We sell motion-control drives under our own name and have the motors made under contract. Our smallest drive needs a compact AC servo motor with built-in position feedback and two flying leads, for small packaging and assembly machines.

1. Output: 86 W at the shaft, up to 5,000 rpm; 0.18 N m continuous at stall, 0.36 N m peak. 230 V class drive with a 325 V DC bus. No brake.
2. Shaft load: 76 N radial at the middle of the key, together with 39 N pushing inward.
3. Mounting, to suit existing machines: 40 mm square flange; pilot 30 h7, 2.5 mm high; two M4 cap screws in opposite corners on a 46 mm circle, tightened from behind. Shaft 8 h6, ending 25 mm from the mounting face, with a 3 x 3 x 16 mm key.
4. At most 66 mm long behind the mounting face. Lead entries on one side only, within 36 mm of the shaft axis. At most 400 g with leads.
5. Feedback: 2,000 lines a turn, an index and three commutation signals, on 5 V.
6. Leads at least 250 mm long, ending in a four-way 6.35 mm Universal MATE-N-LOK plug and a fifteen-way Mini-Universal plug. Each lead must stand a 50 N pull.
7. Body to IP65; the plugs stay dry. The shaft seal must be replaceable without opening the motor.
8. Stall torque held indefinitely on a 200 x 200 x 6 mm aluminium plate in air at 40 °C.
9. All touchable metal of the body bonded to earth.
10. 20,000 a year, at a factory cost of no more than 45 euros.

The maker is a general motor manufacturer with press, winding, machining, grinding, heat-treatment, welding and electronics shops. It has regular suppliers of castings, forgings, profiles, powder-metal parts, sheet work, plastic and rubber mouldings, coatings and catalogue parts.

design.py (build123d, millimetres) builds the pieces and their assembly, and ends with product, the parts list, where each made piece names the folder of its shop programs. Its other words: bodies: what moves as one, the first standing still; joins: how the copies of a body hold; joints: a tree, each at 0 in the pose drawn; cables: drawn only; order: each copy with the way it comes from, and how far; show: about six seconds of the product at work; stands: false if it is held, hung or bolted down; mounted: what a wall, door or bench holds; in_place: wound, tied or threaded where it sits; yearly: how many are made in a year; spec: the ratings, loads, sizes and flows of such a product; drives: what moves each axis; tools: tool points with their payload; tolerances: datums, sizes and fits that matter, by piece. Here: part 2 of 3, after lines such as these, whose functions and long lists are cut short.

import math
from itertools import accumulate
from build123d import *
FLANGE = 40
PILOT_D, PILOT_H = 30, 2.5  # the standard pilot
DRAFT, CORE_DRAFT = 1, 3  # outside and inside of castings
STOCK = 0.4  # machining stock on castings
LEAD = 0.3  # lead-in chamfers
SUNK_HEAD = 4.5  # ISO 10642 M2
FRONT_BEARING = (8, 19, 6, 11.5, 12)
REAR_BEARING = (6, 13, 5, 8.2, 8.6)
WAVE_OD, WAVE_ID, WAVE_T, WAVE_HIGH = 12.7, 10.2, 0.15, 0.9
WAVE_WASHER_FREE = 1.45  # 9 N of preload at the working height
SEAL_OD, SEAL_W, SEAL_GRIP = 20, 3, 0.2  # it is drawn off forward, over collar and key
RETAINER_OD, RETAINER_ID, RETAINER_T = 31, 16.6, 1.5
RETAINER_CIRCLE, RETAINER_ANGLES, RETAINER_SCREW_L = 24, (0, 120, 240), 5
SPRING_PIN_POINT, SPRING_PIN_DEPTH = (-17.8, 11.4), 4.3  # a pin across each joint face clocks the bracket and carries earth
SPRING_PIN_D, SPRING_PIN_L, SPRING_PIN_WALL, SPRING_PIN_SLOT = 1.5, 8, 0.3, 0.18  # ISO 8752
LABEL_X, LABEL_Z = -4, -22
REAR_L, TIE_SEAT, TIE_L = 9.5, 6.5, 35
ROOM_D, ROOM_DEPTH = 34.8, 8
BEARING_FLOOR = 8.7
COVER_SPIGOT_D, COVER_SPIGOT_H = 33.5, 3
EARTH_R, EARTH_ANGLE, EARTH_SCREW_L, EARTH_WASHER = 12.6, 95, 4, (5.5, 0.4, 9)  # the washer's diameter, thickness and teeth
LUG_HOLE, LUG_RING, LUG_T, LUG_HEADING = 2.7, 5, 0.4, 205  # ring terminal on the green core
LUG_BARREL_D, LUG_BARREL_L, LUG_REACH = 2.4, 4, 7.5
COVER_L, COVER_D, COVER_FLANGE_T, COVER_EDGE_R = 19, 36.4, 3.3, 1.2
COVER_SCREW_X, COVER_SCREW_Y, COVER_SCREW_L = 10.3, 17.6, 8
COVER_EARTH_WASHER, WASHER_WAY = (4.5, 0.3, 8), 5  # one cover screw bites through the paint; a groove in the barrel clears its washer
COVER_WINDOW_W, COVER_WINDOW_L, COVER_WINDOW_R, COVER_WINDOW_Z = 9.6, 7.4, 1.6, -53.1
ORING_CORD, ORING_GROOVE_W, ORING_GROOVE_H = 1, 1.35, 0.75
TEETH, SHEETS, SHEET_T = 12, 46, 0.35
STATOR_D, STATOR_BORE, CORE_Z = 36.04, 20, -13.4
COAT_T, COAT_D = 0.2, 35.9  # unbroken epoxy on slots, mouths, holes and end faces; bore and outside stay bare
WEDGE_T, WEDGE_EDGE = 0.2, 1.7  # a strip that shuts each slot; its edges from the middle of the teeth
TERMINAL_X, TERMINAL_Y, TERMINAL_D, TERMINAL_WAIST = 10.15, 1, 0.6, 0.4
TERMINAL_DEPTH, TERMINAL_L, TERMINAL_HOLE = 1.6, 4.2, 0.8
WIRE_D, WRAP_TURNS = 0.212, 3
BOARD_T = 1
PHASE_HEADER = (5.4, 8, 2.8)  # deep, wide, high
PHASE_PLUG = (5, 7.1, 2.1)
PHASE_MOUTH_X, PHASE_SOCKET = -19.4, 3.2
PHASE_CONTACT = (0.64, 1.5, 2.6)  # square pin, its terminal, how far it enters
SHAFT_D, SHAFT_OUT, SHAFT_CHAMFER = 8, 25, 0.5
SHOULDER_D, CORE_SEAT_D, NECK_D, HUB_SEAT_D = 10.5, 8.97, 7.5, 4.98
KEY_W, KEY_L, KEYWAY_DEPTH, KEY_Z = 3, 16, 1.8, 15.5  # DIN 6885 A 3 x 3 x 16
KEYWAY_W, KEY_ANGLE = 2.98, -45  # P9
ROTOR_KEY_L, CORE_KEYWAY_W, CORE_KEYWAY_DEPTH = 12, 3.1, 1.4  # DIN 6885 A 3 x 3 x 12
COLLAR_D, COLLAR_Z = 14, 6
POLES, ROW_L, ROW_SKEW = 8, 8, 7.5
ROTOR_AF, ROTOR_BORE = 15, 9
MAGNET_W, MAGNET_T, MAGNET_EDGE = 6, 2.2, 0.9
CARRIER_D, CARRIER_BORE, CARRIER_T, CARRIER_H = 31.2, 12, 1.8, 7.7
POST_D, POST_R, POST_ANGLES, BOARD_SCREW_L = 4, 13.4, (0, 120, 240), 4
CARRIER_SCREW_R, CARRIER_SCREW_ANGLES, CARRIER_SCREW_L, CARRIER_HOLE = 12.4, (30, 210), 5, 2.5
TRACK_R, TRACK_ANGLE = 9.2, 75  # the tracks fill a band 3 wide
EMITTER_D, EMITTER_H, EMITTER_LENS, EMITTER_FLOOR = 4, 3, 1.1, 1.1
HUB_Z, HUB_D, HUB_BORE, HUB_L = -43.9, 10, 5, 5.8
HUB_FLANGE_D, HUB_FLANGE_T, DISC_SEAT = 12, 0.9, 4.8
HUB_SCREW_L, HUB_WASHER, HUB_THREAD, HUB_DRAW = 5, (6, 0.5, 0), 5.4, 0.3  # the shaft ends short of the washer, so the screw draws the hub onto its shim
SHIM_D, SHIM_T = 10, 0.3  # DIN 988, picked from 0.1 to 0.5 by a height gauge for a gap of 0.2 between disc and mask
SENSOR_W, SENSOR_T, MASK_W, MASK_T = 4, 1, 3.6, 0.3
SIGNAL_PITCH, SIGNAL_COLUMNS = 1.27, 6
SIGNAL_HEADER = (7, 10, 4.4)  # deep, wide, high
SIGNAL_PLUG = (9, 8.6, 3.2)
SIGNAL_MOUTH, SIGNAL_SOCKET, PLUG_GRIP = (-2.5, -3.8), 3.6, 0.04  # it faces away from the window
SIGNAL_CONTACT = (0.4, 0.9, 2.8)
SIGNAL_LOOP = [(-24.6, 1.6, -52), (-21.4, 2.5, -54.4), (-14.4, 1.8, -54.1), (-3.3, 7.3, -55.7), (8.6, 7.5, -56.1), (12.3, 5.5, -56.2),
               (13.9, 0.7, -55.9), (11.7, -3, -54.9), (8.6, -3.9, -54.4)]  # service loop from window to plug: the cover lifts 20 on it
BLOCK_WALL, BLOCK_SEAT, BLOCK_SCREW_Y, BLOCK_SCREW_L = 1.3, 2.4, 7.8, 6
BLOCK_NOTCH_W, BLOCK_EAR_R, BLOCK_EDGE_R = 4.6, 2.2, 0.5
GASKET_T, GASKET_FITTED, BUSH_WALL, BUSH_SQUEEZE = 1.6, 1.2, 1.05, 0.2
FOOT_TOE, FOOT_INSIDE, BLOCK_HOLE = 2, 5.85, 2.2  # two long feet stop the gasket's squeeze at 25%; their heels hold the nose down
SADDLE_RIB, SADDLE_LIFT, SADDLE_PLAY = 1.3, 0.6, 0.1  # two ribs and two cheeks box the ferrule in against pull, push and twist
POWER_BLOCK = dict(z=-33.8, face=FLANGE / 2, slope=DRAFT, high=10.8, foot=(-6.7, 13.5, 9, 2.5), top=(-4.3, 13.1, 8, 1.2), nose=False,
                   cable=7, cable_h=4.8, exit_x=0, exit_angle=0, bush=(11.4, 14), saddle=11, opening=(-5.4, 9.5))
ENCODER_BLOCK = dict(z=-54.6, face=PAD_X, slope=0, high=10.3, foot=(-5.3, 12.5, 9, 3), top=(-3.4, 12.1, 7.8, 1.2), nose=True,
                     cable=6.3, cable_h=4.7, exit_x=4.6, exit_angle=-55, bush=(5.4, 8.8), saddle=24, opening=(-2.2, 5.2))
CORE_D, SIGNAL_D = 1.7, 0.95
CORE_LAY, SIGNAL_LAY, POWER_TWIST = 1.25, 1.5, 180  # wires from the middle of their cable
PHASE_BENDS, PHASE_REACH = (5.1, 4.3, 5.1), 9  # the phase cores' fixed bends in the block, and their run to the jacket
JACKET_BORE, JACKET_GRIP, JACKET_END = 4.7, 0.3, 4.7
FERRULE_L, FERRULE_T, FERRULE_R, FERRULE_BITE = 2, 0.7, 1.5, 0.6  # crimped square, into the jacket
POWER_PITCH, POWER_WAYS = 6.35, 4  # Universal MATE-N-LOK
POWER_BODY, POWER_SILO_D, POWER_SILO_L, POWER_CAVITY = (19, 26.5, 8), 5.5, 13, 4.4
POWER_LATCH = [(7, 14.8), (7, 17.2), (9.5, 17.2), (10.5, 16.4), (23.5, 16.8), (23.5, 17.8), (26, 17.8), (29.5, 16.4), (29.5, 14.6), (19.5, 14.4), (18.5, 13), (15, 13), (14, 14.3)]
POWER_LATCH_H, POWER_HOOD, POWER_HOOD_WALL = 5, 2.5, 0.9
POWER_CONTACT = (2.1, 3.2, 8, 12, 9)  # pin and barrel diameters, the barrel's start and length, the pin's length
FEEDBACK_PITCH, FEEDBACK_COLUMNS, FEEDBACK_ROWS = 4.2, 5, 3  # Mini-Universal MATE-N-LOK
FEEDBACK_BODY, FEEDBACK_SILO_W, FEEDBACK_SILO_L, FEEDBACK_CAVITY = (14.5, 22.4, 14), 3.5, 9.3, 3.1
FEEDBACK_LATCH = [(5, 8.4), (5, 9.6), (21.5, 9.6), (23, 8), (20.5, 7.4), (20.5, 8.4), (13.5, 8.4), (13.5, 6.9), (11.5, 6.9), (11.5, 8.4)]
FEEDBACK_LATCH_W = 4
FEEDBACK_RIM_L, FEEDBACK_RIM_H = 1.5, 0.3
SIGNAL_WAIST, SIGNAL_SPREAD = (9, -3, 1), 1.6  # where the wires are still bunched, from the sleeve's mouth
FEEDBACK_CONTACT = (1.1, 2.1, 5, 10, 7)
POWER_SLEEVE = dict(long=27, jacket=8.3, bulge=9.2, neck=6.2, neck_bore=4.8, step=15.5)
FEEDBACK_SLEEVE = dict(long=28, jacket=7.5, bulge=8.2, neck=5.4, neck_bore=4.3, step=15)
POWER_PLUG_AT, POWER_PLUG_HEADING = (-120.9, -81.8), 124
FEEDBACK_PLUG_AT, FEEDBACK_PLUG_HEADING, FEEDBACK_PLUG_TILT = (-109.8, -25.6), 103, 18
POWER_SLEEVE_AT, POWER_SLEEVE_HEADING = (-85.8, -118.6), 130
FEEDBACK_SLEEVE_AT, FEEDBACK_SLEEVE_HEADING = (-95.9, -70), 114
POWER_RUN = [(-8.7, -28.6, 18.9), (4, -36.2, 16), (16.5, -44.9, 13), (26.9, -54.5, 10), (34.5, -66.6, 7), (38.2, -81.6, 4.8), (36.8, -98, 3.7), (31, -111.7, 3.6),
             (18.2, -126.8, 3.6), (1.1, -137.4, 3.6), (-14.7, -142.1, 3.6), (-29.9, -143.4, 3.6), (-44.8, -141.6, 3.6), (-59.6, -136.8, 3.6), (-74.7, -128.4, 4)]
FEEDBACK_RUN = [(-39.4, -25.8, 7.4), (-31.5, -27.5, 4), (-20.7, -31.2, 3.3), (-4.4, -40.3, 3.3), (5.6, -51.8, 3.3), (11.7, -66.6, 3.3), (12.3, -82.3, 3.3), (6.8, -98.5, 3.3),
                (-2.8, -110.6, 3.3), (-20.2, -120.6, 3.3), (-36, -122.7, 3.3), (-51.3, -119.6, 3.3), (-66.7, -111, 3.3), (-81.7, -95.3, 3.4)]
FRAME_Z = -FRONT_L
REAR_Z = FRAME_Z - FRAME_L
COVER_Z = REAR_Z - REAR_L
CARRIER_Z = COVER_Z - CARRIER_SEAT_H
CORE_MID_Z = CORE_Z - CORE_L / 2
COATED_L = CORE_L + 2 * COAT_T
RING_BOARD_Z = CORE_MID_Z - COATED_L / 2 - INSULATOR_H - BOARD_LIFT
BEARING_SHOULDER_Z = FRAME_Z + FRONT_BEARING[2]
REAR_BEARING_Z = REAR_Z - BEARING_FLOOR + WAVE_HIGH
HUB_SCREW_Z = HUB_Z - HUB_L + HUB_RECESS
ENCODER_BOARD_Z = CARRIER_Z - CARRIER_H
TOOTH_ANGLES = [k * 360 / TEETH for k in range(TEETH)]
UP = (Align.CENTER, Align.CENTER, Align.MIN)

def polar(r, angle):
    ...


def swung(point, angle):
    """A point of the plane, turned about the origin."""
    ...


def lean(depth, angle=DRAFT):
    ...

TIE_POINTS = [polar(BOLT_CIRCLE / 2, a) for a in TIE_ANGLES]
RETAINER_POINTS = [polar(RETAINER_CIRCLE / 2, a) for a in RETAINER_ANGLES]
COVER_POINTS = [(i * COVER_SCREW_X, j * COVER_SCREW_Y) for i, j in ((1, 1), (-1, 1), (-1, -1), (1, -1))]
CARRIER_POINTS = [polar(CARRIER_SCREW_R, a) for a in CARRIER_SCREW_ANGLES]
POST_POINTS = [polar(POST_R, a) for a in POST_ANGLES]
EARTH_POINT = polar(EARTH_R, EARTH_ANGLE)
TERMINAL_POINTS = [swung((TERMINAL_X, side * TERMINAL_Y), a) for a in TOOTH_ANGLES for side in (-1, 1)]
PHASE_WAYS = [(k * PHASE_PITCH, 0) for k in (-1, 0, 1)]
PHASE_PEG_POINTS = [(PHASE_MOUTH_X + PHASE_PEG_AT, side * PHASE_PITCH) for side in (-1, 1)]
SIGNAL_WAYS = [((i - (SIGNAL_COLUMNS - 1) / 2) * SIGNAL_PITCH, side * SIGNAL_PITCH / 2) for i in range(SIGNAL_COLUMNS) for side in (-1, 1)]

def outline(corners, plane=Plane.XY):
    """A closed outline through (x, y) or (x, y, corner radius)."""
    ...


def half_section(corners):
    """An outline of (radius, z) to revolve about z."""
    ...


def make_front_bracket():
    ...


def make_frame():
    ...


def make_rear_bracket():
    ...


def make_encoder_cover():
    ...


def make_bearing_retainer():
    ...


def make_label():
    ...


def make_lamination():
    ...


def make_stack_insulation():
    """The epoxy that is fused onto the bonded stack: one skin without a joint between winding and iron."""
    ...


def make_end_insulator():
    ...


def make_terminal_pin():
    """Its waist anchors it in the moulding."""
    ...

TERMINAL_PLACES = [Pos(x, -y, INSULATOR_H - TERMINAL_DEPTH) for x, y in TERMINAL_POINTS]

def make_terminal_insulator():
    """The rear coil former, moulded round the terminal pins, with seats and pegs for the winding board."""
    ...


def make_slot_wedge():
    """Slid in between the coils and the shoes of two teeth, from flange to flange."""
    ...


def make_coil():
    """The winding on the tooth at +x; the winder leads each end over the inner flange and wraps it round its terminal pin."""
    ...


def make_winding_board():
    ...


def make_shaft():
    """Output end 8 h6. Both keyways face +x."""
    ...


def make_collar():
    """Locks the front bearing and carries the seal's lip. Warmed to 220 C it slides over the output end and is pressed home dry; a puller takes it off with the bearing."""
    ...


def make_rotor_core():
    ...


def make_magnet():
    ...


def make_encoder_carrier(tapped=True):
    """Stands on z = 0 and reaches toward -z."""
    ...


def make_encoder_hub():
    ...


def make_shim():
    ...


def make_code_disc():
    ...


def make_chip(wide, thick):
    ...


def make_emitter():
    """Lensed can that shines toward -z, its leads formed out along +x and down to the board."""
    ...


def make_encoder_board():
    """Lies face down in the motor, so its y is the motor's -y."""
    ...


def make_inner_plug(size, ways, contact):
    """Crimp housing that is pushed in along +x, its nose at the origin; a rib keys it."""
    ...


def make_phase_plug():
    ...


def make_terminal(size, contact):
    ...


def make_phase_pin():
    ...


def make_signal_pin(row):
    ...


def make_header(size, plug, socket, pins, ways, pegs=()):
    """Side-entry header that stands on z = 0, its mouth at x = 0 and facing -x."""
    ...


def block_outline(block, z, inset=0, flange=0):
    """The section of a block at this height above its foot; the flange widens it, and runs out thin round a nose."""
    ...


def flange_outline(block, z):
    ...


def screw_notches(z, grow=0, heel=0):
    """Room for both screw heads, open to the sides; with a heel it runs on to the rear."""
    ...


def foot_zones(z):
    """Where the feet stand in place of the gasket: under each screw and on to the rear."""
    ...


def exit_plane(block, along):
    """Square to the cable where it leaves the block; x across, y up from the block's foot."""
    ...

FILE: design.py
def bush_section(block, along, grow=0, foot=0, draft=2 * DRAFT):
    radius, centre = block["cable"] / 2 + BUSH_WALL + grow, block["cable_h"]
    touch = polar(radius, draft)
    wide = touch[0] + lean(centre + touch[1] - foot, draft)
    with BuildSketch(exit_plane(block, along)) as section:
        with BuildLine():
            Polyline((-touch[0], centre + touch[1]), (-wide, foot), (wide, foot), (touch[0], centre + touch[1]))
            ThreePointArc((touch[0], centre + touch[1]), (0, centre + radius), (-touch[0], centre + touch[1]))
        make_face()
    return section.sketch


def ferrule_station(block):
    """The middle of the ferrule, along the cable: one rib behind the bush."""
    return block["bush"][0] - SADDLE_RIB - (FERRULE_L + SADDLE_PLAY) / 2


def across_cable(block, z, start, end, wide, r):
    """A level rectangle from one station along the cable to another."""
    centre = exit_plane(block, (start + end) / 2).origin
    with BuildSketch(Plane.XY.offset(z)) as level:
        with Locations(Pos(centre.X, centre.Y) * Rot(0, 0, block["exit_angle"])):
            RectangleRounded(end - start, wide, r)
    return level.sketch


def block_form(block):
    """The outside of a block."""
    with BuildPart() as form:
        loft([block_outline(block, 0), block_outline(block, block["high"])], ruled=True)
        chamfer(form.faces().sort_by(Axis.Z)[-1].edges(), BLOCK_EDGE_R)
        for low, high in zip(screw_notches(BLOCK_SEAT), screw_notches(block["high"] + 1, lean(block["high"]))):
            loft([low, high], ruled=True, mode=Mode.SUBTRACT)
        loft([flange_outline(block, 0), flange_outline(block, BLOCK_SEAT)], ruled=True)
    return form.part


def block_feet(block):
    """Their soles slope with the face that they stand on."""
    face = Plane((REAR_Z + STOCK - block["z"], 0, -GASKET_FITTED), z_dir=(-lean(1, block["slope"]), 0, 1))
    with BuildPart() as feet:
        extrude(flange_outline(block, 0), amount=-GASKET_T)
        extrude(foot_zones(0), amount=-GASKET_T, mode=Mode.INTERSECT)
        split(bisect_by=face, keep=Keep.TOP)
    return feet.part


def make_block(block):
    form, feet, roof, way = block_form(block), block_feet(block), block["high"] - BLOCK_WALL, exit_plane(block, 0).z_dir
    middle, bush, half = ferrule_station(block), block["bush"][0], (FERRULE_L + SADDLE_PLAY) / 2
    saddle = across_cable(block, roof, middle - half - SADDLE_RIB, bush + 10, block["saddle"], 0.5)
    pocket = across_cable(block, roof, middle - half, middle + half, block["cable"] + 2 * FERRULE_T + SADDLE_PLAY, 0.2)
    slot, mouth = bush_section(block, middle - 5, SADDLE_PLAY / 2 - BUSH_WALL, draft=DRAFT), bush_section(block, bush - 1)
    with BuildPart() as room:
        loft([block_outline(block, 0, BLOCK_WALL), block_outline(block, roof, BLOCK_WALL)], ruled=True)
        fillet(room.faces().sort_by(Axis.Z)[-1].edges(), 0.4)
        for low, high in zip(screw_notches(0, BLOCK_WALL - 0.3, 10), screw_notches(roof, BLOCK_WALL - 0.1, 10)):
            loft([low, high], ruled=True, mode=Mode.SUBTRACT)
        extrude(saddle, amount=SADDLE_LIFT - roof, taper=DRAFT, mode=Mode.SUBTRACT)
        extrude(pocket, amount=SADDLE_LIFT - roof, taper=-DRAFT)
    with BuildPart() as bush_seat:
        extrude(mouth, amount=8, dir=way)
        split(bisect_by=Plane(exit_plane(block, bush).origin + (0, 0, roof), z_dir=way - (0, 0, lean(1))), keep=Keep.TOP)
    with BuildPart() as cap:
        add(form)
        add([room.part, bush_seat.part], mode=Mode.SUBTRACT)
        extrude(slot, amount=10, dir=way, mode=Mode.SUBTRACT)
        add(feet)
        with Locations((0, -BLOCK_SCREW_Y), (0, BLOCK_SCREW_Y)):
            Hole(BLOCK_HOLE / 2)
    return cap.part


def seal_form(block):
    """Gasket and cable bush in one, at their free size, before the cable's hole."""
    start, end = block["bush"]
    with BuildPart() as form:
        with BuildSketch(Plane.XY.offset(-GASKET_FITTED)):
            add(block_outline(block, 0))
            add(foot_zones(0), mode=Mode.SUBTRACT)
            with Locations((sum(block["opening"]) / 2, 0)):
                RectangleRounded(block["opening"][1] - block["opening"][0], COVER_WINDOW_W, 1, mode=Mode.SUBTRACT)
        extrude(amount=GASKET_T)
        extrude(bush_section(block, start, BUSH_SQUEEZE, -GASKET_FITTED), amount=end - start, dir=exit_plane(block, 0).z_dir)
    return form.part


def make_block_seal(block):
    form, (start, end) = seal_form(block), block["bush"]
    with BuildPart() as seal:
        add(form)
        with BuildSketch(exit_plane(block, start)):
            with Locations((0, block["cable_h"])):
                Circle((block["cable"] - JACKET_GRIP) / 2)
        extrude(amount=end - start, mode=Mode.SUBTRACT)
    return seal.part


def make_power_block():
    return make_block(POWER_BLOCK)


def make_encoder_block():
    return make_block(ENCODER_BLOCK)


def make_power_seal():
    return make_block_seal(POWER_BLOCK)


def make_encoder_seal():
    return make_block_seal(ENCODER_BLOCK)


# ================================================================ Bought pieces
POWER_CAVITIES = [((POWER_WAYS - 1) / 2 * POWER_PITCH - k * POWER_PITCH, 0) for k in range(POWER_WAYS)]
FEEDBACK_CAVITIES = [(((FEEDBACK_COLUMNS - 1) / 2 - i) * FEEDBACK_PITCH, ((FEEDBACK_ROWS - 1) / 2 - j) * FEEDBACK_PITCH)
                     for j in range(FEEDBACK_ROWS) for i in range(FEEDBACK_COLUMNS)]
FEEDBACK_USED = [c for k, c in enumerate(FEEDBACK_CAVITIES) if k not in (5, 10, 11)]


def make_power_plug():
    long, (_, barrel, start, held, _) = POWER_BODY[0], POWER_CONTACT
    with BuildPart() as plug:
        Box(*POWER_BODY, align=(Align.MIN, Align.CENTER, Align.CENTER))
        fillet(plug.edges().filter_by(Axis.X), 0.8)
        with BuildSketch(Plane.YZ.offset(long)):
            with Locations(*POWER_CAVITIES):
                Circle(POWER_SILO_D / 2)
        extrude(amount=POWER_SILO_L)
        chamfer(plug.edges().group_by(Axis.X)[-1], 0.4)
        for side in (-1, 1):
            extrude(outline([(x, side * y) for x, y in POWER_LATCH]), amount=POWER_LATCH_H / 2, both=True)
        with BuildSketch(Plane.YZ):
            with Locations(*POWER_CAVITIES):
                RectangleRounded(POWER_CAVITY + 0.8, POWER_CAVITY + 1.4, 1)
        extrude(amount=start + 2, mode=Mode.SUBTRACT)
        with BuildSketch(Plane.YZ):  # open hood over the wire entries
            RectangleRounded(POWER_BODY[1] - 2 * POWER_HOOD_WALL, POWER_BODY[2] - 2 * POWER_HOOD_WALL, 0.4)
        extrude(amount=POWER_HOOD, mode=Mode.SUBTRACT)
        for d, x in ((barrel, 0), (POWER_CAVITY - 0.4, start + held)):
            with BuildSketch(Plane.YZ.offset(x)):
                with Locations(*POWER_CAVITIES):
                    Circle(d / 2)
            extrude(amount=long + POWER_SILO_L, mode=Mode.SUBTRACT)
    return plug.part


def make_feedback_plug():
    long, (_, barrel, start, held, _) = FEEDBACK_BODY[0], FEEDBACK_CONTACT
    with BuildPart() as plug:
        Box(*FEEDBACK_BODY, align=(Align.MIN, Align.CENTER, Align.CENTER))
        Box(FEEDBACK_RIM_L, *(size + 2 * FEEDBACK_RIM_H for size in FEEDBACK_BODY[1:]), align=(Align.MIN, Align.CENTER, Align.CENTER))
        with BuildSketch(Plane.YZ.offset(long)):
            with Locations(*FEEDBACK_CAVITIES):
                RectangleRounded(FEEDBACK_SILO_W, FEEDBACK_SILO_W, 0.6)
        extrude(amount=FEEDBACK_SILO_L)
        extrude(outline([(x, -z) for x, z in FEEDBACK_LATCH], Plane.XZ), amount=FEEDBACK_LATCH_W / 2, both=True)
        with BuildSketch(Plane.YZ):
            with Locations(*FEEDBACK_CAVITIES):
                Rectangle(FEEDBACK_CAVITY, FEEDBACK_CAVITY)
        extrude(amount=start + 2, mode=Mode.SUBTRACT)
        for d, x in ((barrel, 0), (FEEDBACK_CAVITY - 0.6, start + held)):
            with BuildSketch(Plane.YZ.offset(x)):
                with Locations(*FEEDBACK_CAVITIES):
                    Circle(d / 2)
            extrude(amount=long + FEEDBACK_SILO_L, mode=Mode.SUBTRACT)
    return plug.part


def make_contact(sizes):
    pin, barrel, start, held, long = sizes
    tip = start + held + long
    with BuildPart() as contact:
        revolve(outline([(start, 0), (start, barrel / 2), (start + held, barrel / 2), (start + held, pin / 2), (tip - pin / 2, pin / 2), (tip, pin / 5), (tip, 0)]), Axis.X)
    return contact.part


def make_sleeve(sleeve, cable):
    """Shrunk over the jacket's end, then down onto the wires along +x."""
    step, long = sleeve["step"], sleeve["long"]
    jacket, bulge, neck, bore = (sleeve[k] / 2 for k in ("jacket", "bulge", "neck", "neck_bore"))
    with BuildPart() as tube:
        revolve(outline([(0, cable / 2 - 0.02), (0, jacket), (step - 6, jacket, 6), (step - 3.5, bulge, 4), (step + 0.3, bulge, 2.5), (step + 3.5, neck, 3), (long, neck),
                         (long, bore), (step + 2.5, bore), (step, cable / 2 - 0.02)]), Axis.X)
    return tube.part


def make_ferrule(block):
    """Crimped square onto the jacket; wider than the slot in the block's ribs."""
    across = block["cable"] + 2 * FERRULE_T
    with BuildPart() as ferrule:
        with BuildSketch():
            RectangleRounded(across, across, FERRULE_R)
            Circle((block["cable"] - FERRULE_BITE) / 2, mode=Mode.SUBTRACT)
        extrude(amount=FERRULE_L / 2, both=True)
    return ferrule.part


def ball_radius(bearing):
    return 0.15 * (bearing[1] - bearing[0])


def make_inner_ring(bearing):
    with BuildPart() as ring:
        Cylinder(bearing[3] / 2, bearing[2], align=UP)
        Hole(bearing[0] / 2)
        with Locations((0, 0, bearing[2] / 2)):
            Torus((bearing[0] + bearing[1]) / 4, ball_radius(bearing) + 0.02, mode=Mode.SUBTRACT)  # raceway
    return ring.part


def make_outer_ring(bearing):
    with BuildPart() as ring:
        Cylinder(bearing[1] / 2, bearing[2], align=UP)
        chamfer(ring.edges().filter_by(GeomType.CIRCLE), 0.3)
        Hole(bearing[4] / 2)
        with Locations((0, 0, bearing[2] / 2)):
            Torus((bearing[0] + bearing[1]) / 4, ball_radius(bearing))  # the row of balls
    return ring.part


def wave_line(radius):
    wave = (WAVE_HIGH - WAVE_T) / 2
    return Edge.make_spline([(*polar(radius, a), wave + polar(wave, 3 * a)[0]) for a in range(0, 360, 10)], periodic=True)


def make_wave_washer():
    with BuildPart() as washer:
        extrude(Face.make_surface_from_curves(wave_line(WAVE_ID / 2), wave_line(WAVE_OD / 2)), amount=WAVE_T, dir=(0, 0, 1))
    return washer.part


def make_shaft_seal():
    """Springless lip seal, its air side on z = 0; the lip is drawn stretched, as it sits on the collar."""
    shaft, out = COLLAR_D / 2, (SEAL_OD + SEAL_GRIP) / 2
    with BuildPart() as seal:
        revolve(half_section([(shaft + 0.5, 0), (out, 0), (out, LEAD - SEAL_W), (out - 0.25, -SEAL_W), (out - 1.1, -SEAL_W), (out - 1.1, -0.8), (shaft + 1.1, -0.8),
                              (shaft + 0.5, -2.4), (shaft, -2.3), (shaft, -1.9)]), Axis.Z)
    return seal.part


def make_o_ring():
    with BuildPart() as ring:
        Torus((COVER_SPIGOT_D + ORING_CORD) / 2, ORING_CORD / 2)
    return ring.part


def make_key(long):
    with BuildPart() as key:
        with BuildSketch():
            SlotOverall(long, KEY_W)
        extrude(amount=KEY_W)
        chamfer(key.faces().sort_by(Axis.Z)[0].edges() + key.faces().sort_by(Axis.Z)[-1].edges(), 0.2)
    return key.part


def make_earth_lug():
    """Ring terminal; its barrel points along +x."""
    with BuildPart() as lug:
        with BuildSketch():
            Circle(LUG_RING / 2)
            Rectangle(LUG_REACH - LUG_BARREL_L / 2, LUG_BARREL_D - 0.4, align=(Align.MIN, Align.CENTER))
            Circle(LUG_HOLE / 2, mode=Mode.SUBTRACT)
        extrude(amount=LUG_T)
        with BuildSketch(Plane.YZ.offset(LUG_REACH)):
            with Locations((0, LUG_BARREL_D / 2 + 0.05)):
                Circle(LUG_BARREL_D / 2)
        extrude(amount=-LUG_BARREL_L)
    return lug.part


def make_spring_pin():
    """Slotted pin, drawn as it sits in its holes, its middle on z = 0."""
    with BuildPart() as pin:
        Cylinder(SPRING_PIN_D / 2, SPRING_PIN_L)
        chamfer(pin.edges().filter_by(GeomType.CIRCLE), SPRING_PIN_WALL / 2)
        Hole(SPRING_PIN_D / 2 - SPRING_PIN_WALL)
        Box(SPRING_PIN_SLOT, SPRING_PIN_D, SPRING_PIN_L, align=(Align.CENTER, Align.MAX, Align.CENTER), mode=Mode.SUBTRACT)
    return pin.part


CAP_HEADS = {3: (5.5, 3, 2.5)}  # ISO 4762: diameter, height, key
PAN_HEADS = {2: (4, 1.6), 2.5: (5, 2.1)}  # ISO 7045: diameter, height


def shank(d, long):
    return [(0, -long), (0.38 * d, -long), (d / 2, 0.12 * d - long), (d / 2, 0)]


def make_cap_screw(d, long):
    head, high, key = CAP_HEADS[d]
    with BuildPart() as screw:
        revolve(half_section([*shank(d, long), (head / 2, 0), (head / 2, 0.9 * high), (head / 2 - 0.1 * high, high), (0, high)]), Axis.Z)
        with BuildSketch(Plane.XY.offset(high)):
            RegularPolygon(key / 2, 6, major_radius=False)
        extrude(amount=-0.55 * high, mode=Mode.SUBTRACT)
    return screw.part


def make_pan_screw(d, long):
    head, high = PAN_HEADS[d]
    with BuildPart() as screw:
        revolve(half_section([*shank(d, long), (head / 2, 0), (head / 2, high, 0.55 * high), (0, high)]), Axis.Z)
        with BuildSketch(Plane.XY.offset(high)):
            Rectangle(0.55 * head, 0.12 * head)
            Rectangle(0.12 * head, 0.55 * head)
        extrude(amount=-0.6 * high, mode=Mode.SUBTRACT)
    return screw.part


def make_sunk_screw(d, long):
    high = (SUNK_HEAD - d) / 2
    with BuildPart() as screw:
        revolve(half_section([*shank(d, long)[:-1], (d / 2, -high), (SUNK_HEAD / 2, 0), (0, 0)]), Axis.Z)
        with BuildSketch():
            RegularPolygon(1.3 / 2, 6, major_radius=False)
        extrude(amount=-0.7 * high, mode=Mode.SUBTRACT)
    return screw.part


def make_washer_screw(d, long, washer):
    """Pan screw with a captive washer, plain or toothed, that bears on z = 0."""
    pan, (across, thick, teeth) = make_pan_screw(d, long), washer
    with BuildPart() as screw:
        Cylinder(across / 2, thick, align=UP)
        if teeth:
            with PolarLocations(across / 2, teeth):
                Box(1.2, 0.6, thick, align=UP, mode=Mode.SUBTRACT)
        with Locations((0, 0, thick)):
            add(pan)
    return screw.part


# ================================================================ Places: the motor lies on its side, shaft along +x, label up
MOTOR = Plane((0, 0, FLANGE / 2), x_dir=(0, 1, 0), z_dir=(1, 0, 0)).location
FLIP = Rot(180, 0, 0)


def at(z, point=(0, 0), angle=0):
    return MOTOR * Pos(*point, z) * Rot(0, 0, angle)


def block_place(block):
    return MOTOR * Plane((-block["face"] - GASKET_FITTED, 0, block["z"]), x_dir=(0, 0, 1), z_dir=(-1, 0, 0)).location


def on_cable(block, along):
    return block_place(block) * exit_plane(block, along).location * Pos(0, block["cable_h"])


RING_BOARD = at(RING_BOARD_Z) * FLIP
ENCODER_BOARD = at(ENCODER_BOARD_Z) * FLIP
PHASE_HEADER_PLACE = RING_BOARD * Pos(PHASE_MOUTH_X, 0, BOARD_T)
SIGNAL_HEADER_PLACE = ENCODER_BOARD * Pos(SIGNAL_MOUTH[0], -SIGNAL_MOUTH[1], BOARD_T) * Rot(0, 0, 180)
PHASE_PLUG_PLACE = PHASE_HEADER_PLACE * Pos(PHASE_SOCKET, 0, PHASE_HEADER[2] / 2)
SIGNAL_PLUG_PLACE = SIGNAL_HEADER_PLACE * Pos(SIGNAL_SOCKET, 0, SIGNAL_HEADER[2] / 2)
EARTH_LUG = at(REAR_Z - ROOM_DEPTH, EARTH_POINT, LUG_HEADING)
TERMINAL_INSULATOR = at(CORE_MID_Z - COATED_L / 2) * FLIP
POWER_PLUG = Pos(*POWER_PLUG_AT, POWER_BODY[2] / 2) * Rot(0, 0, POWER_PLUG_HEADING)
FEEDBACK_PLUG_HIGH = -swung((FEEDBACK_LATCH[1][0], -FEEDBACK_LATCH[1][1]), FEEDBACK_PLUG_TILT)[1]
FEEDBACK_PLUG = Pos(*FEEDBACK_PLUG_AT, FEEDBACK_PLUG_HIGH) * Rot(0, 0, FEEDBACK_PLUG_HEADING) * Rot(0, -FEEDBACK_PLUG_TILT, 0)
POWER_SLEEVE_PLACE = Pos(*POWER_SLEEVE_AT, POWER_SLEEVE["bulge"] / 2) * Rot(0, 0, POWER_SLEEVE_HEADING)
FEEDBACK_SLEEVE_PLACE = Pos(*FEEDBACK_SLEEVE_AT, FEEDBACK_SLEEVE["bulge"] / 2) * Rot(0, 0, FEEDBACK_SLEEVE_HEADING)


def lead_path(block, run, sleeve_place, sleeve):
    """A cable's middle line: straight through its bush, round over the table, straight into its sleeve."""
    first, leaves = (on_cable(block, along).position for along in (block["bush"][0] - JACKET_END, block["bush"][1]))
    enters, last = ((sleeve_place * Pos(along, 0)).position for along in (0, sleeve["step"] - 0.1))
    start, end = Edge.make_line(first, leaves), Edge.make_line(enters, last)
    points = [leaves, *map(Vector, run), enters]
    lengths = [0, *accumulate((b - a).length for a, b in zip(points, points[1:]))]
    return Wire([start, Edge.make_spline(points, tangents=[start % 1, end % 0], parameters=lengths, scale=False), end])


def make_cable(block, path):
    """The jacket, with the waist that its ferrule crimps into it."""
    with BuildPart() as cable:
        with BuildSketch(Plane(path @ 0, z_dir=path % 0)):
            Circle(block["cable"] / 2)
            Circle(JACKET_BORE / 2, mode=Mode.SUBTRACT)
        sweep(path=path)
        with BuildSketch(Plane(on_cable(block, ferrule_station(block)))):
            Circle(block["cable"])
            Circle((block["cable"] - FERRULE_BITE) / 2, mode=Mode.SUBTRACT)
        extrude(amount=FERRULE_L / 2, both=True, mode=Mode.SUBTRACT)
    return cable.part


POWER_PATH = lead_path(POWER_BLOCK, POWER_RUN, POWER_SLEEVE_PLACE, POWER_SLEEVE)
FEEDBACK_PATH = lead_path(ENCODER_BLOCK, FEEDBACK_RUN, FEEDBACK_SLEEVE_PLACE, FEEDBACK_SLEEVE)

if __name__ == "__main__":
    lamination, terminal_pin, wedge, coil = make_lamination(), make_terminal_pin(), make_slot_wedge(), make_coil()
    spring_pin = make_spring_pin()
    rotor_core, magnet = make_rotor_core(), make_magnet()
    tie_screw, retainer_screw = make_cap_screw(3, TIE_L), make_sunk_screw(2, RETAINER_SCREW_L)
    cover_screw, block_screw = make_pan_screw(2, COVER_SCREW_L), make_pan_screw(2, BLOCK_SCREW_L)
    carrier_screw, board_screw = make_pan_screw(2, CARRIER_SCREW_L), make_pan_screw(2, BOARD_SCREW_L)
    power_contact, feedback_contact = make_contact(POWER_CONTACT), make_contact(FEEDBACK_CONTACT)
    phase_pin, lower_pin, upper_pin = make_phase_pin(), make_signal_pin(0), make_signal_pin(1)
    phase_terminal, signal_terminal = make_terminal(PHASE_PLUG, PHASE_CONTACT), make_terminal(SIGNAL_PLUG, SIGNAL_CONTACT)
    rows = [at(CORE_MID_Z, angle=KEY_ANGLE - ROW_SKEW / 2), at(CORE_MID_Z, angle=KEY_ANGLE + ROW_SKEW / 2) * FLIP]
    assembly = Compound(children=[
        at(FRAME_Z) * make_frame(),  # Frame-1
        at(0) * make_front_bracket(),  # Front bracket-1
        at(REAR_Z) * make_rear_bracket(),  # Rear bracket-1
        at(COVER_Z) * make_encoder_cover(),  # Encoder cover-1
        *[at(REAR_Z - TIE_SEAT, p) * FLIP * tie_screw for p in TIE_POINTS],  # Through screw
        *[at(z, SPRING_PIN_POINT) * spring_pin for z in (FRAME_Z, REAR_Z)],  # Spring pin
        *[at(COVER_Z - COVER_FLANGE_T, p) * FLIP * cover_screw for p in COVER_POINTS[:-1]],  # Cover screw
        at(COVER_Z - COVER_FLANGE_T, COVER_POINTS[-1]) * FLIP * make_washer_screw(2, COVER_SCREW_L, COVER_EARTH_WASHER),  # Cover earth screw-1
        at(COVER_Z - ORING_GROOVE_H / 2) * make_o_ring(),  # Cover O-ring-1
        Pos(LABEL_Z, LABEL_X, FLANGE) * make_label(),  # Label-1
        *[at(CORE_Z - (k + 1) * SHEET_T) * lamination for k in range(SHEETS)],  # Stator lamination
        at(CORE_MID_Z) * make_stack_insulation(),  # Stack insulation-1
        at(CORE_Z + COAT_T) * make_end_insulator(),  # End insulator-1
        TERMINAL_INSULATOR * make_terminal_insulator(),  # Terminal insulator-1
        *[TERMINAL_INSULATOR * place * terminal_pin for place in TERMINAL_PLACES],  # Terminal pin
        *[at(CORE_MID_Z, angle=a + 180 / TEETH) * wedge for a in TOOTH_ANGLES],  # Slot wedge
        *[at(CORE_MID_Z, angle=a) * coil for a in TOOTH_ANGLES],  # Stator coil
        RING_BOARD * make_winding_board(),  # Winding board-1
        PHASE_HEADER_PLACE * make_header(PHASE_HEADER, PHASE_PLUG, PHASE_SOCKET, [phase_pin], PHASE_WAYS, PHASE_PEG_POINTS),  # Phase header-1
        *[PHASE_HEADER_PLACE * Pos(0, y) * phase_pin for y, _ in PHASE_WAYS],  # Phase header pin
        PHASE_PLUG_PLACE * make_phase_plug(),  # Phase plug-1
        *[PHASE_PLUG_PLACE * Pos(0, *way) * phase_terminal for way in PHASE_WAYS],  # Phase plug terminal
        EARTH_LUG * make_earth_lug(),  # Earth lug-1
        EARTH_LUG * Pos(0, 0, LUG_T) * make_washer_screw(2.5, EARTH_SCREW_L, EARTH_WASHER),  # Earth screw-1
        at(0, angle=KEY_ANGLE) * make_shaft(),  # Shaft-1
        at(KEY_Z, angle=KEY_ANGLE) * Pos(SHAFT_D / 2 - KEYWAY_DEPTH, 0) * Rot(0, 90, 0) * make_key(KEY_L),  # Key-1
        at(CORE_MID_Z, angle=KEY_ANGLE) * Pos(CORE_SEAT_D / 2 - KEYWAY_DEPTH, 0) * Rot(0, 90, 0) * make_key(ROTOR_KEY_L),  # Rotor key-1
        at(BEARING_SHOULDER_Z) * make_collar(),  # Collar-1
        *[row * rotor_core for row in rows],  # Rotor core
        *[row * Rot(0, 0, k * 360 / POLES) * Pos(ROTOR_AF / 2, 0, 0.05) * magnet for row in rows for k in range(POLES)],  # Rotor magnet
        at(FRAME_Z) * make_inner_ring(FRONT_BEARING),  # Front bearing inner ring-1
        at(FRAME_Z) * make_outer_ring(FRONT_BEARING),  # Front bearing outer ring-1
        at(REAR_BEARING_Z) * make_inner_ring(REAR_BEARING),  # Rear bearing inner ring-1
        at(REAR_BEARING_Z) * make_outer_ring(REAR_BEARING),  # Rear bearing outer ring-1
        at(FRAME_Z) * FLIP * make_bearing_retainer(),  # Bearing retainer-1
        *[at(FRAME_Z - RETAINER_T, p) * FLIP * retainer_screw for p in RETAINER_POINTS],  # Retainer screw
        at(REAR_Z - BEARING_FLOOR) * make_wave_washer(),  # Wave washer-1
        at(PILOT_H) * make_shaft_seal(),  # Shaft seal-1
        at(CARRIER_Z) * make_encoder_carrier(),  # Encoder carrier-1
        *[at(CARRIER_Z - CARRIER_T, p) * FLIP * carrier_screw for p in CARRIER_POINTS],  # Carrier screw
        at(CARRIER_Z - EMITTER_FLOOR, polar(TRACK_R, TRACK_ANGLE), TRACK_ANGLE) * make_emitter(),  # Infrared emitter-1
        at(HUB_Z) * make_shim(),  # Hub shim-1
        at(HUB_Z) * make_encoder_hub(),  # Encoder hub-1
        at(HUB_SCREW_Z) * FLIP * make_washer_screw(2.5, HUB_SCREW_L, HUB_WASHER),  # Hub screw-1
        at(HUB_Z - DISC_SEAT) * make_code_disc(),  # Code disc-1
        at(ENCODER_BOARD_Z + SENSOR_T, polar(TRACK_R, TRACK_ANGLE), TRACK_ANGLE) * make_chip(MASK_W, MASK_T),  # Encoder mask-1
        at(ENCODER_BOARD_Z, polar(TRACK_R, TRACK_ANGLE), TRACK_ANGLE) * make_chip(SENSOR_W, SENSOR_T),  # Photo array-1
        ENCODER_BOARD * make_encoder_board(),  # Encoder board-1
        *[at(ENCODER_BOARD_Z - BOARD_T, p) * FLIP * board_screw for p in POST_POINTS],  # Board screw
        SIGNAL_HEADER_PLACE * make_header(SIGNAL_HEADER, SIGNAL_PLUG, SIGNAL_SOCKET, [lower_pin, upper_pin], SIGNAL_WAYS),  # Signal header-1
        *[SIGNAL_HEADER_PLACE * Pos(0, y) * lower_pin for y, _ in SIGNAL_WAYS[::2]],  # Signal header lower pin
        *[SIGNAL_HEADER_PLACE * Pos(0, y) * upper_pin for y, _ in SIGNAL_WAYS[::2]],  # Signal header upper pin
        SIGNAL_PLUG_PLACE * make_inner_plug(SIGNAL_PLUG, SIGNAL_WAYS, SIGNAL_CONTACT),  # Signal plug-1
        *[SIGNAL_PLUG_PLACE * Pos(0, *way) * signal_terminal for way in SIGNAL_WAYS],  # Signal plug terminal
        block_place(POWER_BLOCK) * make_power_seal(),  # Power seal-1
        block_place(POWER_BLOCK) * make_power_block(),  # Power block-1
        block_place(ENCODER_BLOCK) * make_encoder_seal(),  # Encoder seal-1
        block_place(ENCODER_BLOCK) * make_encoder_block(),  # Encoder block-1
        *[block_place(b) * Pos(0, side * BLOCK_SCREW_Y, BLOCK_SEAT) * block_screw for b in (POWER_BLOCK, ENCODER_BLOCK) for side in (-1, 1)],  # Block screw
        Location() * make_cable(POWER_BLOCK, POWER_PATH),  # Power cable-1
        Location() * make_cable(ENCODER_BLOCK, FEEDBACK_PATH),  # Feedback cable-1
        on_cable(POWER_BLOCK, ferrule_station(POWER_BLOCK)) * make_ferrule(POWER_BLOCK),  # Power cable ferrule-1
        on_cable(ENCODER_BLOCK, ferrule_station(ENCODER_BLOCK)) * make_ferrule(ENCODER_BLOCK),  # Feedback cable ferrule-1
        POWER_SLEEVE_PLACE * make_sleeve(POWER_SLEEVE, POWER_BLOCK["cable"]),  # Power shrink sleeve-1
        FEEDBACK_SLEEVE_PLACE * make_sleeve(FEEDBACK_SLEEVE, ENCODER_BLOCK["cable"]),  # Feedback shrink sleeve-1
        POWER_PLUG * make_power_plug(),  # Power plug-1
        *[POWER_PLUG * Pos(0, *c) * power_contact for c in POWER_CAVITIES],  # Power plug contact
        FEEDBACK_PLUG * make_feedback_plug(),  # Feedback plug-1
        *[FEEDBACK_PLUG * Pos(0, *c) * feedback_contact for c in FEEDBACK_USED],  # Feedback plug contact
    ])


# ================================================================ Wiring
def through(place, point, way):
    """A cable's point and direction, given in the coordinates of a placed piece."""
    origin = (place * Pos(*point)).position
    ahead = (place * Pos(*point) * Pos(*way)).position - origin
    return ["housing", [round(v, 2) for v in origin], [round(v, 3) for v in ahead.normalized()]]

def laid(start, points, end):
    """A smooth run between two fixed ends; each point heads along the circle through its neighbours."""
    spots = [Vector(*p) for p in (start[1], *points, end[1])]
    ways = [((b - a) / (b - a).length ** 2 + (c - b) / (c - b).length ** 2).normalized() for a, b, c in zip(spots, spots[1:], spots[2:])]
    return [start, *(["housing", list(p), [round(v, 3) for v in way]] for p, way in zip(points, ways)), end]


def in_jacket(path, spot, twist=0, steps=36):
    """A wire's way through a cable, at a spot (to the left, up) that turns by the cable's twist."""
    points = []
    for k in range(steps + 1):
        way = path % (k / steps)
        left = Vector(0, 0, 1).cross(way).normalized()
        points.append(through(Plane(path @ (k / steps), x_dir=left, z_dir=way).location, (*swung(spot, twist * k / steps), 0), (0, 0, 1)))
    return points


def wire(d, colour, inside, mouth, points, plug_place, cavity, contact):
    """Laid out from its terminal in the motor to its contact in the outer plug, and listed from that plug, where the supply comes in."""
    loose = laid(mouth, points, through(plug_place, (1.5, *cavity), (1, 0, 0)))
    run = [*inside, *loose, through(plug_place, (contact[2], *cavity), (1, 0, 0))]
    return {"d": d, "finish": f"{colour} plastic", "through": [[body, point, [-v for v in way]] for body, point, way in reversed(run)]}


def power_core(colour, terminal, angle, points, cavity):
    spot = polar(CORE_LAY, angle)
    mouth = through(POWER_SLEEVE_PLACE, (POWER_SLEEVE["long"], *swung(spot, POWER_TWIST)), (1, 0, 0))
    return wire(CORE_D, colour, [*terminal, *in_jacket(POWER_PATH, spot, POWER_TWIST)], mouth, points, POWER_PLUG, cavity, POWER_CONTACT)


def phase_end(way, radius):
    """A phase core leaves its terminal in a quarter bend toward the jacket."""
    ahead = Vector(0, -way[0] / 2 / PHASE_REACH, -1).normalized()
    arc = [(Vector(-radius * s, 0, 0) + ahead * radius * (1 - c), Vector(-c, 0, 0) + ahead * s) for c, s in (polar(1, a) for a in (0, 30, 60, 90))]
    return [through(PHASE_PLUG_PLACE * Pos(-PHASE_PLUG[0], *way), tuple(point), tuple(heading)) for point, heading in arc]


def loop_frames(steps=24):
    """Planes square to the feedback wires' service loop, from the jacket's end to just short of the plug; they follow it without twist."""
    points = [FEEDBACK_PATH @ 0, *((MOTOR * Pos(*p)).position for p in SIGNAL_LOOP)]
    lengths = [0, *accumulate((b - a).length for a, b in zip(points, points[1:]))]
    loop = Edge.make_spline(points, tangents=[-(FEEDBACK_PATH % 0), Vector(0, -1, 0)], parameters=lengths, scale=False)
    left, frames = Vector(0, 0, 1).cross(FEEDBACK_PATH % 0), []
    for k in range(1, steps + 1):
        way = -(loop % (k / steps))
        left = (left - way * left.dot(way)).normalized()
        frames.append(Plane(loop @ (k / steps), x_dir=left, z_dir=way).location)
    return frames


def signal_wire(colour, pin, spot, cavity):
    terminal = through(SIGNAL_PLUG_PLACE, (-SIGNAL_PLUG[0], *pin), (-1, 0, 0))
    loop = [through(frame, (*spot, 0), (0, 0, 1)) for frame in reversed(LOOP_FRAMES)]
    mouth = through(FEEDBACK_SLEEVE_PLACE, (FEEDBACK_SLEEVE["long"], *spot), (1, 0, 0))
    waist = through(FEEDBACK_SLEEVE_PLACE * Pos(*SIGNAL_WAIST), (FEEDBACK_SLEEVE["long"], *(SIGNAL_SPREAD * v for v in spot)), (1, 0, 0))
    return wire(SIGNAL_D, colour, [terminal, *loop, *in_jacket(FEEDBACK_PATH, spot)], mouth, [waist[1]], FEEDBACK_PLUG, cavity, FEEDBACK_CONTACT)


def seen_from_plug(spot):
    """Where a wire of the loop arrives, across and up the plug's face."""
    return tuple((SIGNAL_PLUG_PLACE.inverse() * LOOP_FRAMES[-1] * Pos(*spot)).position)[1:]


LOOP_FRAMES = loop_frames()
PHASE_ENDS = [phase_end(way, radius) for way, radius in zip(PHASE_WAYS, PHASE_BENDS)]
EARTH_END = [through(EARTH_LUG, (LUG_REACH, 0, LUG_BARREL_D / 2), (1, 0, 0)), through(MOTOR, (-11.2, 6, -38.4), (-0.45, -0.9, 0)),
             through(MOTOR, (-15.8, 2.2, -38.4), (-1, -0.25, 0)), through(MOTOR, (-19.6, 1.5, -38.35), (-1, -0.1, 0.03)),
             through(block_place(POWER_BLOCK), (-2.5, 1, 4.3), (1, -0.1, 1.2)), through(block_place(POWER_BLOCK), (2.4, 0.3, 6.6), (1, -0.1, 0))]
SIGNAL_COLOURS = ["#5a3e16", "#b47c1e", "#e8c8b4", "black", "#d09c2a", "#7a5616", "#b03030", "#d8a830", "#e8c8b4", "white", "#1f3f8f", "#c08a24"]
SIGNAL_LAYERS = sorted([polar(SIGNAL_LAY, 10 + 40 * k) for k in range(9)] + [polar(0.55, 30 + 120 * k) for k in range(3)], key=lambda p: -p[1])
SIGNAL_SPOTS = [spot for row in (SIGNAL_LAYERS[:5], SIGNAL_LAYERS[5:9], SIGNAL_LAYERS[9:]) for spot in sorted(row, reverse=True)]  # row by row of the outer plug
ARRIVALS = sorted(SIGNAL_SPOTS, key=seen_from_plug)
SIGNAL_PIN_OF = dict(zip([spot for k in range(0, len(ARRIVALS), 2) for spot in sorted(ARRIVALS[k:k + 2], key=lambda p: seen_from_plug(p)[1])], SIGNAL_WAYS))

# Supply rails; the drive, with its fuses, stop circuit and overload model, is a unit of its own.
#   Phases U red, V white, W black: drive's 325 V bus, 0.72 A rms at stall torque, 2.5 A amplitude at most.
#     Power plug, 0.5 mm2 cores, phase plug and header (3 A), winding board, terminal pins, twelve coils in star.
#     Stall torque costs 23 W hot. Rated on a 200 x 200 x 6 aluminium plate in air of 40 C: winding 110 C, housing 90 C at most.
#   Earth: power plug, green core, ring lug under its own screw and toothed washer in the rear bracket. The spring pins bite into bare holes
#     and carry it past the sealant to frame and front bracket; one cover screw's toothed washer bites through the paint and takes it to the cover.
#     The stack lies with its bare rim in the frame, shut in by earthed metal.
#   5 V, 0.15 A: drive's encoder port. Feedback plug, signal plug and header, encoder board, emitter.
#   A, B, Z (RS-422 pairs), commutation S1 to S3 and the shield's drain wire return on the same lead to the drive's feedback input.
cables = [
    power_core("red", PHASE_ENDS[2], 270, [(-110.5, -91.2, 6.2), (-120, -90, 5)], POWER_CAVITIES[0]),
    power_core("black", PHASE_ENDS[0], 90, [(-108.2, -88.6, 5), (-116.5, -85.6, 4.8)], POWER_CAVITIES[1]),
    power_core("white", PHASE_ENDS[1], 0, [(-102.4, -88.6, 6), (-109, -82.8, 6)], POWER_CAVITIES[2]),
    power_core("green", EARTH_END, 180, [(-108.6, -90.2, 2.2), (-110.2, -82.6, 2.4)], POWER_CAVITIES[3]),
    *[signal_wire(colour, SIGNAL_PIN_OF[spot], spot, cavity) for colour, spot, cavity in zip(SIGNAL_COLOURS, SIGNAL_SPOTS, FEEDBACK_USED)],
]


# ================================================================ Product
def copies(name, count):
    return [f"{name}-{k + 1}" for k in range(count)]


def put(names, way, travel):
    return {"put": [names] if isinstance(names, str) else names, "from": list(way), "travel": travel}


def made(folder, material, finish):
    return {"folder": folder, "material": material, "finish": finish}


def bought(name, material, finish, grams, **more):
    return {"bought": name, "material": material, "finish": finish, "grams": grams, **more}


def washer_screw(long, washer, kind, grams, d=2.5, pitch=0.45):
    thread = {"male": True, "d": d, "pitch": pitch, "from": [0, 0, 0], "to": [0, 0, washer[1] - long]}
    return bought(f"pan head screw M{d} x {long} with captive {kind}", "steel", "zinc steel", grams, threads=[thread])


FRONT, REAR, SIDE, FAR_SIDE, TOP = (1, 0, 0), (-1, 0, 0), (0, -1, 0), (0, 1, 0), (0, 0, 1)
KEY_SIDE, FEEDBACK_INWARD = (0, *polar(1, KEY_ANGLE)), tuple(-(FEEDBACK_PATH % 0))
LAMINATIONS, WEDGES, COILS, MAGNETS = copies("Stator lamination", SHEETS), copies("Slot wedge", TEETH), copies("Stator coil", TEETH), copies("Rotor magnet", 2 * POLES)
TERMINAL_PINS, BLOCK_SCREWS = copies("Terminal pin", len(TERMINAL_POINTS)), copies("Block screw", 4)
POWER_CONTACTS, FEEDBACK_CONTACTS = copies("Power plug contact", POWER_WAYS), copies("Feedback plug contact", len(FEEDBACK_USED))
PHASE_PINS, PHASE_TERMINALS = copies("Phase header pin", len(PHASE_WAYS)), copies("Phase plug terminal", len(PHASE_WAYS))
SIGNAL_PINS = copies("Signal header lower pin", SIGNAL_COLUMNS) + copies("Signal header upper pin", SIGNAL_COLUMNS)
SIGNAL_TERMINALS = copies("Signal plug terminal", len(SIGNAL_WAYS))
PHASE_SERIES, SIGNAL_SERIES = "3-way, 2.5 mm pitch, keyed, 250 V 3 A", "2 x 6, 1.27 mm pitch, keyed, 1 A"
POWER_CONNECTOR = "Universal MATE-N-LOK plug, 4-way, with crimp pins, 600 V 15 A"
FEEDBACK_CONNECTOR = "Mini-Universal MATE-N-LOK plug, 15-way, with crimp pins"

product = {
    "name": "AC servo motor, 40 mm flange, 86 W, with encoder and flying leads",
    "yearly": 20000,
    "pieces": {
        "Frame": made("frame", "aluminium 6063-T6", "black paint"),
        "Front bracket": made("front_bracket", "aluminium A380", "aluminium"),
        "Rear bracket": made("rear_bracket", "aluminium A380", "aluminium"),
        "Encoder cover": made("encoder_cover", "aluminium A380", "#b4b4b2 paint"),
        "Bearing retainer": made("bearing_retainer", "structural steel S355", "zinc steel"),
        "Label": made("label", "PET", "#dcdcde plastic"),
        "Stator lamination": made("stator_lamination", "electrical steel M270-35A", "grey steel"),
        "End insulator": made("end_insulator", "PBT-GF30 V0", "#e6e0cc plastic"),
        "Terminal insulator": made("terminal_insulator", "PBT-GF30 V0", "#e6e0cc plastic"),
        "Winding board": made("winding_board", "FR4", "green"),
        "Shaft": made("shaft", "steel C45", "bright steel"),
        "Collar": made("collar", "stainless steel 420", "stainless steel"),
        "Rotor core": made("rotor_core", "sintered steel", "grey steel"),
        "Encoder carrier": made("encoder_carrier", "aluminium A380", "aluminium"),
        "Encoder hub": made("encoder_hub", "brass C360", "brass"),
        "Encoder board": made("encoder_board", "FR4", "green"),
        "Power block": made("power_block", "PBT-GF30 V0", "#262628 plastic"),
        "Encoder block": made("encoder_block", "PBT-GF30 V0", "#262628 plastic"),
        "Power seal": made("power_seal", "rubber NBR", "black rubber"),
        "Encoder seal": made("encoder_seal", "rubber NBR", "black rubber"),
        # The stator line fuses the powder on, cuts the wedges from the roll and winds the wire; each coil is drawn as one solid
        "Stack insulation": bought(f"epoxy insulating resin powder, class F, fused on {COAT_T} thick, 6 kV", "epoxy resin", "#3f6f9f plastic", 1.3),
        "Slot wedge": bought(f"slot wedge strip, polyester film {WEDGE_T}, class B", "PET", "white plastic", 0.016),
        "Stator coil": bought(f"enamelled copper winding wire {WIRE_D} mm, class H, 116 turns", "copper", "copper", 1.76),
        "Terminal pin": bought(f"coil former terminal pin {TERMINAL_D} x {TERMINAL_L}, tinned", "phosphor bronze", "tinned", 0.01),
        # Magnets, disc and mask are made to this motor's sizes by their suppliers
        "Rotor magnet": bought(f"neodymium magnet segment N42SH, {MAGNET_W} x {MAGNET_T} x {ROW_L - 0.1}, nickel plated", "neodymium", "nickel", 0.64),
        "Code disc": bought("chrome-on-glass code disc 22 x 9 x 0.5, 2000 lines, index, 8-pole commutation", "glass", "clear", 0.4),
        "Encoder mask": bought("chrome-on-glass reticle for 2000 lines", "glass", "clear", 0.01),
        # Shielded bearings; balls, cage and shields are drawn as part of the outer ring
        "Front bearing inner ring": {"bought": "BEARING 698"},
        "Front bearing outer ring": {"bought": "BEARING 698"},
        "Rear bearing inner ring": {"bought": "BEARING 686"},
        "Rear bearing outer ring": {"bought": "BEARING 686"},
        "Wave washer": bought(f"wave spring washer for bearing 686, {WAVE_OD} x {WAVE_ID} x {WAVE_T}, {WAVE_WASHER_FREE} high when free, 9 N",
                              "spring steel", "bright steel", 0.07, flexible=True),
        "Shaft seal": bought("rotary shaft seal 14 x 20 x 3, springless, nbr", "rubber", "black rubber", 1),
        "Cover O-ring": {"bought": "ORING 33.5x1"},
        "Key": bought("parallel key DIN6885 A 3 x 3 x 16, steel C45", "steel C45", "bright steel", 1.08),
        "Rotor key": bought("parallel key DIN6885 A 3 x 3 x 12, steel C45", "steel C45", "bright steel", 0.8),
        "Spring pin": bought("slotted spring pin ISO 8752 1.5 x 8, heavy duty, 1.58 kN", "spring steel", "oiled spring steel", 0.066, flexible=True),
        "Hub shim": bought(f"shim ring {HUB_BORE} x {SHIM_D} x {SHIM_T}, steel, DIN 988", "steel strip, cold rolled", "steel", 0.14),
        # The two earth screws go in dry, the others with thread locker: M3 at 1 N m, M2.5 at 0.4, M2 at 0.2, and at 0.12 in retainer and blocks.
        "Through screw": {"bought": f"ISO4762 M3x{TIE_L}", "finish": "zinc steel"},
        "Retainer screw": {"bought": f"ISO10642 M2x{RETAINER_SCREW_L}", "finish": "zinc steel"},
        "Cover screw": {"bought": f"ISO7045 M2x{COVER_SCREW_L}"},
        "Block screw": {"bought": f"ISO7045 M2x{BLOCK_SCREW_L}"},
        "Carrier screw": {"bought": f"ISO7045 M2x{CARRIER_SCREW_L}"},
        "Board screw": {"bought": f"ISO7045 M2x{BOARD_SCREW_L}"},
        "Earth screw": washer_screw(EARTH_SCREW_L, EARTH_WASHER, "toothed lock washer DIN 6797 A", 0.45),
        "Cover earth screw": washer_screw(COVER_SCREW_L, COVER_EARTH_WASHER, "toothed lock washer DIN 6797 A", 0.35, 2, 0.4),
        "Hub screw": washer_screw(HUB_SCREW_L, HUB_WASHER, "plain washer ISO 7089", 0.52),
        "Earth lug": bought("crimp ring terminal M2.5, bare, 0.5 mm2", "copper, tinned", "tinned", 0.18),
        "Photo array": bought("six-channel photodiode array with comparators, 5 V, 4 x 4, to 110 C", "epoxy", "black plastic", 0.04),
        "Infrared emitter": bought("infrared LED 850 nm 25 mA with collimating lens, to 110 C", "steel", "nickel", 0.2),
        "Phase header": bought(f"side-entry header, {PHASE_SERIES}", "PA6", "white plastic", 0.2),
        "Phase header pin": bought(f"side-entry header, {PHASE_SERIES}", "brass", "tinned", 0.02),
        "Phase plug": bought(f"crimp plug, {PHASE_SERIES}", "PA6", "white plastic", 0.08),
        "Phase plug terminal": bought(f"crimp plug, {PHASE_SERIES}", "phosphor bronze", "tinned", 0.05),
        "Signal header": bought(f"side-entry header, {SIGNAL_SERIES}", "PA6", "black plastic", 0.25),
        "Signal header lower pin": bought(f"side-entry header, {SIGNAL_SERIES}", "brass", "gold", 0.01),
        "Signal header upper pin": bought(f"side-entry header, {SIGNAL_SERIES}", "brass", "gold", 0.01),
        "Signal plug": bought(f"crimp plug, {SIGNAL_SERIES}", "PA6", "white plastic", 0.14),
        "Signal plug terminal": bought(f"crimp plug, {SIGNAL_SERIES}", "phosphor bronze", "gold", 0.02),
        # The two cables are drawn as their jackets; their cores stand under "cables"
        "Power cable": bought("PVC cable 4 x 0.5 mm2, 7 mm, 600 V, 105 C, 78 g/m", "PVC", "black rubber", 21, flexible=True),
        "Feedback cable": bought("shielded PVC cable 11 x 0.14 mm2 with drain wire, 6.3 mm, 105 C, 62 g/m", "PVC", "black rubber", 16.5, flexible=True),
        "Power cable ferrule": bought("crimp ferrule for 7 mm cable, 2 long, crimped square", "brass, tinned", "tinned", 0.6),
        "Feedback cable ferrule": bought("crimp ferrule for 6.3 mm cable, 2 long, crimped square", "brass, tinned", "tinned", 0.53),
        "Power shrink sleeve": bought("adhesive-lined heat-shrink sleeve 12/4, 27 long", "polyolefin", "black rubber", 0.6),
        "Feedback shrink sleeve": bought("adhesive-lined heat-shrink sleeve 9/3, 28 long", "polyolefin", "black rubber", 0.5),
        "Power plug": bought(POWER_CONNECTOR, "PA6", "#e9e7da plastic", 4.3),
        "Power plug contact": bought(POWER_CONNECTOR, "brass", "tinned", 0.5),
        "Feedback plug": bought(FEEDBACK_CONNECTOR, "PA6", "#e9e7da plastic", 4.8),
        "Feedback plug contact": bought(FEEDBACK_CONNECTOR, "brass", "tinned", 0.15),
    },
    "bodies": {
        "housing": ["Frame-1"],
        "rotor": ["Shaft-1", "Key-1", "Rotor key-1", "Collar-1", "Rotor core-1", "Rotor core-2", *MAGNETS, "Front bearing inner ring-1", "Rear bearing inner ring-1",
                  "Hub shim-1", "Encoder hub-1", "Hub screw-1", "Code disc-1"],
    },
    "joins": [  # The frame's two joint faces take liquid gasket, which is no join and is not drawn
        *[[a, b, "glue"] for a, b in zip(LAMINATIONS, LAMINATIONS[1:])],  # bonding varnish
        *[[sheet, "Frame-1", "press"] for sheet in LAMINATIONS],  # light shrink fit, bonded with retaining compound for 175 C, spread on the cold stack
        ["Spring pin-1", "Frame-1", "press"], ["Spring pin-1", "Front bracket-1", "press"], ["Spring pin-2", "Frame-1", "press"], ["Spring pin-2", "Rear bracket-1", "press"],
        ["Stack insulation-1", LAMINATIONS[0], "glue"], ["Stack insulation-1", LAMINATIONS[-1], "glue"],
        ["End insulator-1", "Stack insulation-1", "glue"], ["Terminal insulator-1", "Stack insulation-1", "glue"],
        *[[a, b, "glue"] for a, b in zip(WEDGES, COILS)], *[[c, "Terminal insulator-1", "glue"] for c in COILS],  # impregnating varnish, which coats the winding board too
        *[["Terminal insulator-1", pin, "overmould"] for pin in TERMINAL_PINS], *[[pin, COILS[k // 2], "solder"] for k, pin in enumerate(TERMINAL_PINS)],
        *[[pin, "Winding board-1", "solder"] for pin in TERMINAL_PINS + PHASE_PINS],
        ["Rotor core-1", "Shaft-1", "glue"], ["Rotor core-2", "Shaft-1", "glue"],  # retaining compound
        ["Collar-1", "Shaft-1", "press"],
        *[[m, f"Rotor core-{k // POLES + 1}", "glue"] for k, m in enumerate(MAGNETS)],
        ["Front bearing inner ring-1", "Shaft-1", "press"], ["Rear bearing inner ring-1", "Shaft-1", "press"],
        ["Key-1", "Shaft-1", "press"], ["Rotor key-1", "Shaft-1", "press"], ["Shaft seal-1", "Front bracket-1", "press"],
        ["Code disc-1", "Encoder hub-1", "glue"], ["Encoder mask-1", "Photo array-1", "glue"], ["Infrared emitter-1", "Encoder carrier-1", "glue"],
        ["Photo array-1", "Encoder board-1", "solder"], ["Infrared emitter-1", "Encoder board-1", "solder"],
        *[[pin, "Encoder board-1", "solder"] for pin in SIGNAL_PINS],
        ["Label-1", "Frame-1", "glue"],
        # Mated connectors, held by their sprung contacts and detents, and pulled apart by hand
        ["Phase plug-1", "Phase header-1", "press"], ["Signal plug-1", "Signal header-1", "press"],
        ["Power cable-1", "Power seal-1", "press"], ["Feedback cable-1", "Encoder seal-1", "press"],  # stretched rubber bushes
        ["Power cable ferrule-1", "Power cable-1", "crimp"], ["Feedback cable ferrule-1", "Feedback cable-1", "crimp"],
        ["Power shrink sleeve-1", "Power cable-1", "crimp"], ["Feedback shrink sleeve-1", "Feedback cable-1", "crimp"],  # shrunk on by heat
    ],
    "joints": [{"name": "shaft", "type": "hinge", "on": "housing", "moves": "rotor", "at": [0, 0, FLANGE / 2], "axis": list(FRONT)}],
    "drives": [{"joint": "shaft", "by": ["Stator coil-1", "Rotor magnet-1"], "rated": 0.18, "peak": 0.36, "speed": 30000, "brake": False}],
    "tools": [{"on": "Shaft-1", "at": [KEY_Z, 0, FLANGE / 2], "payload_kg": 7.7}],
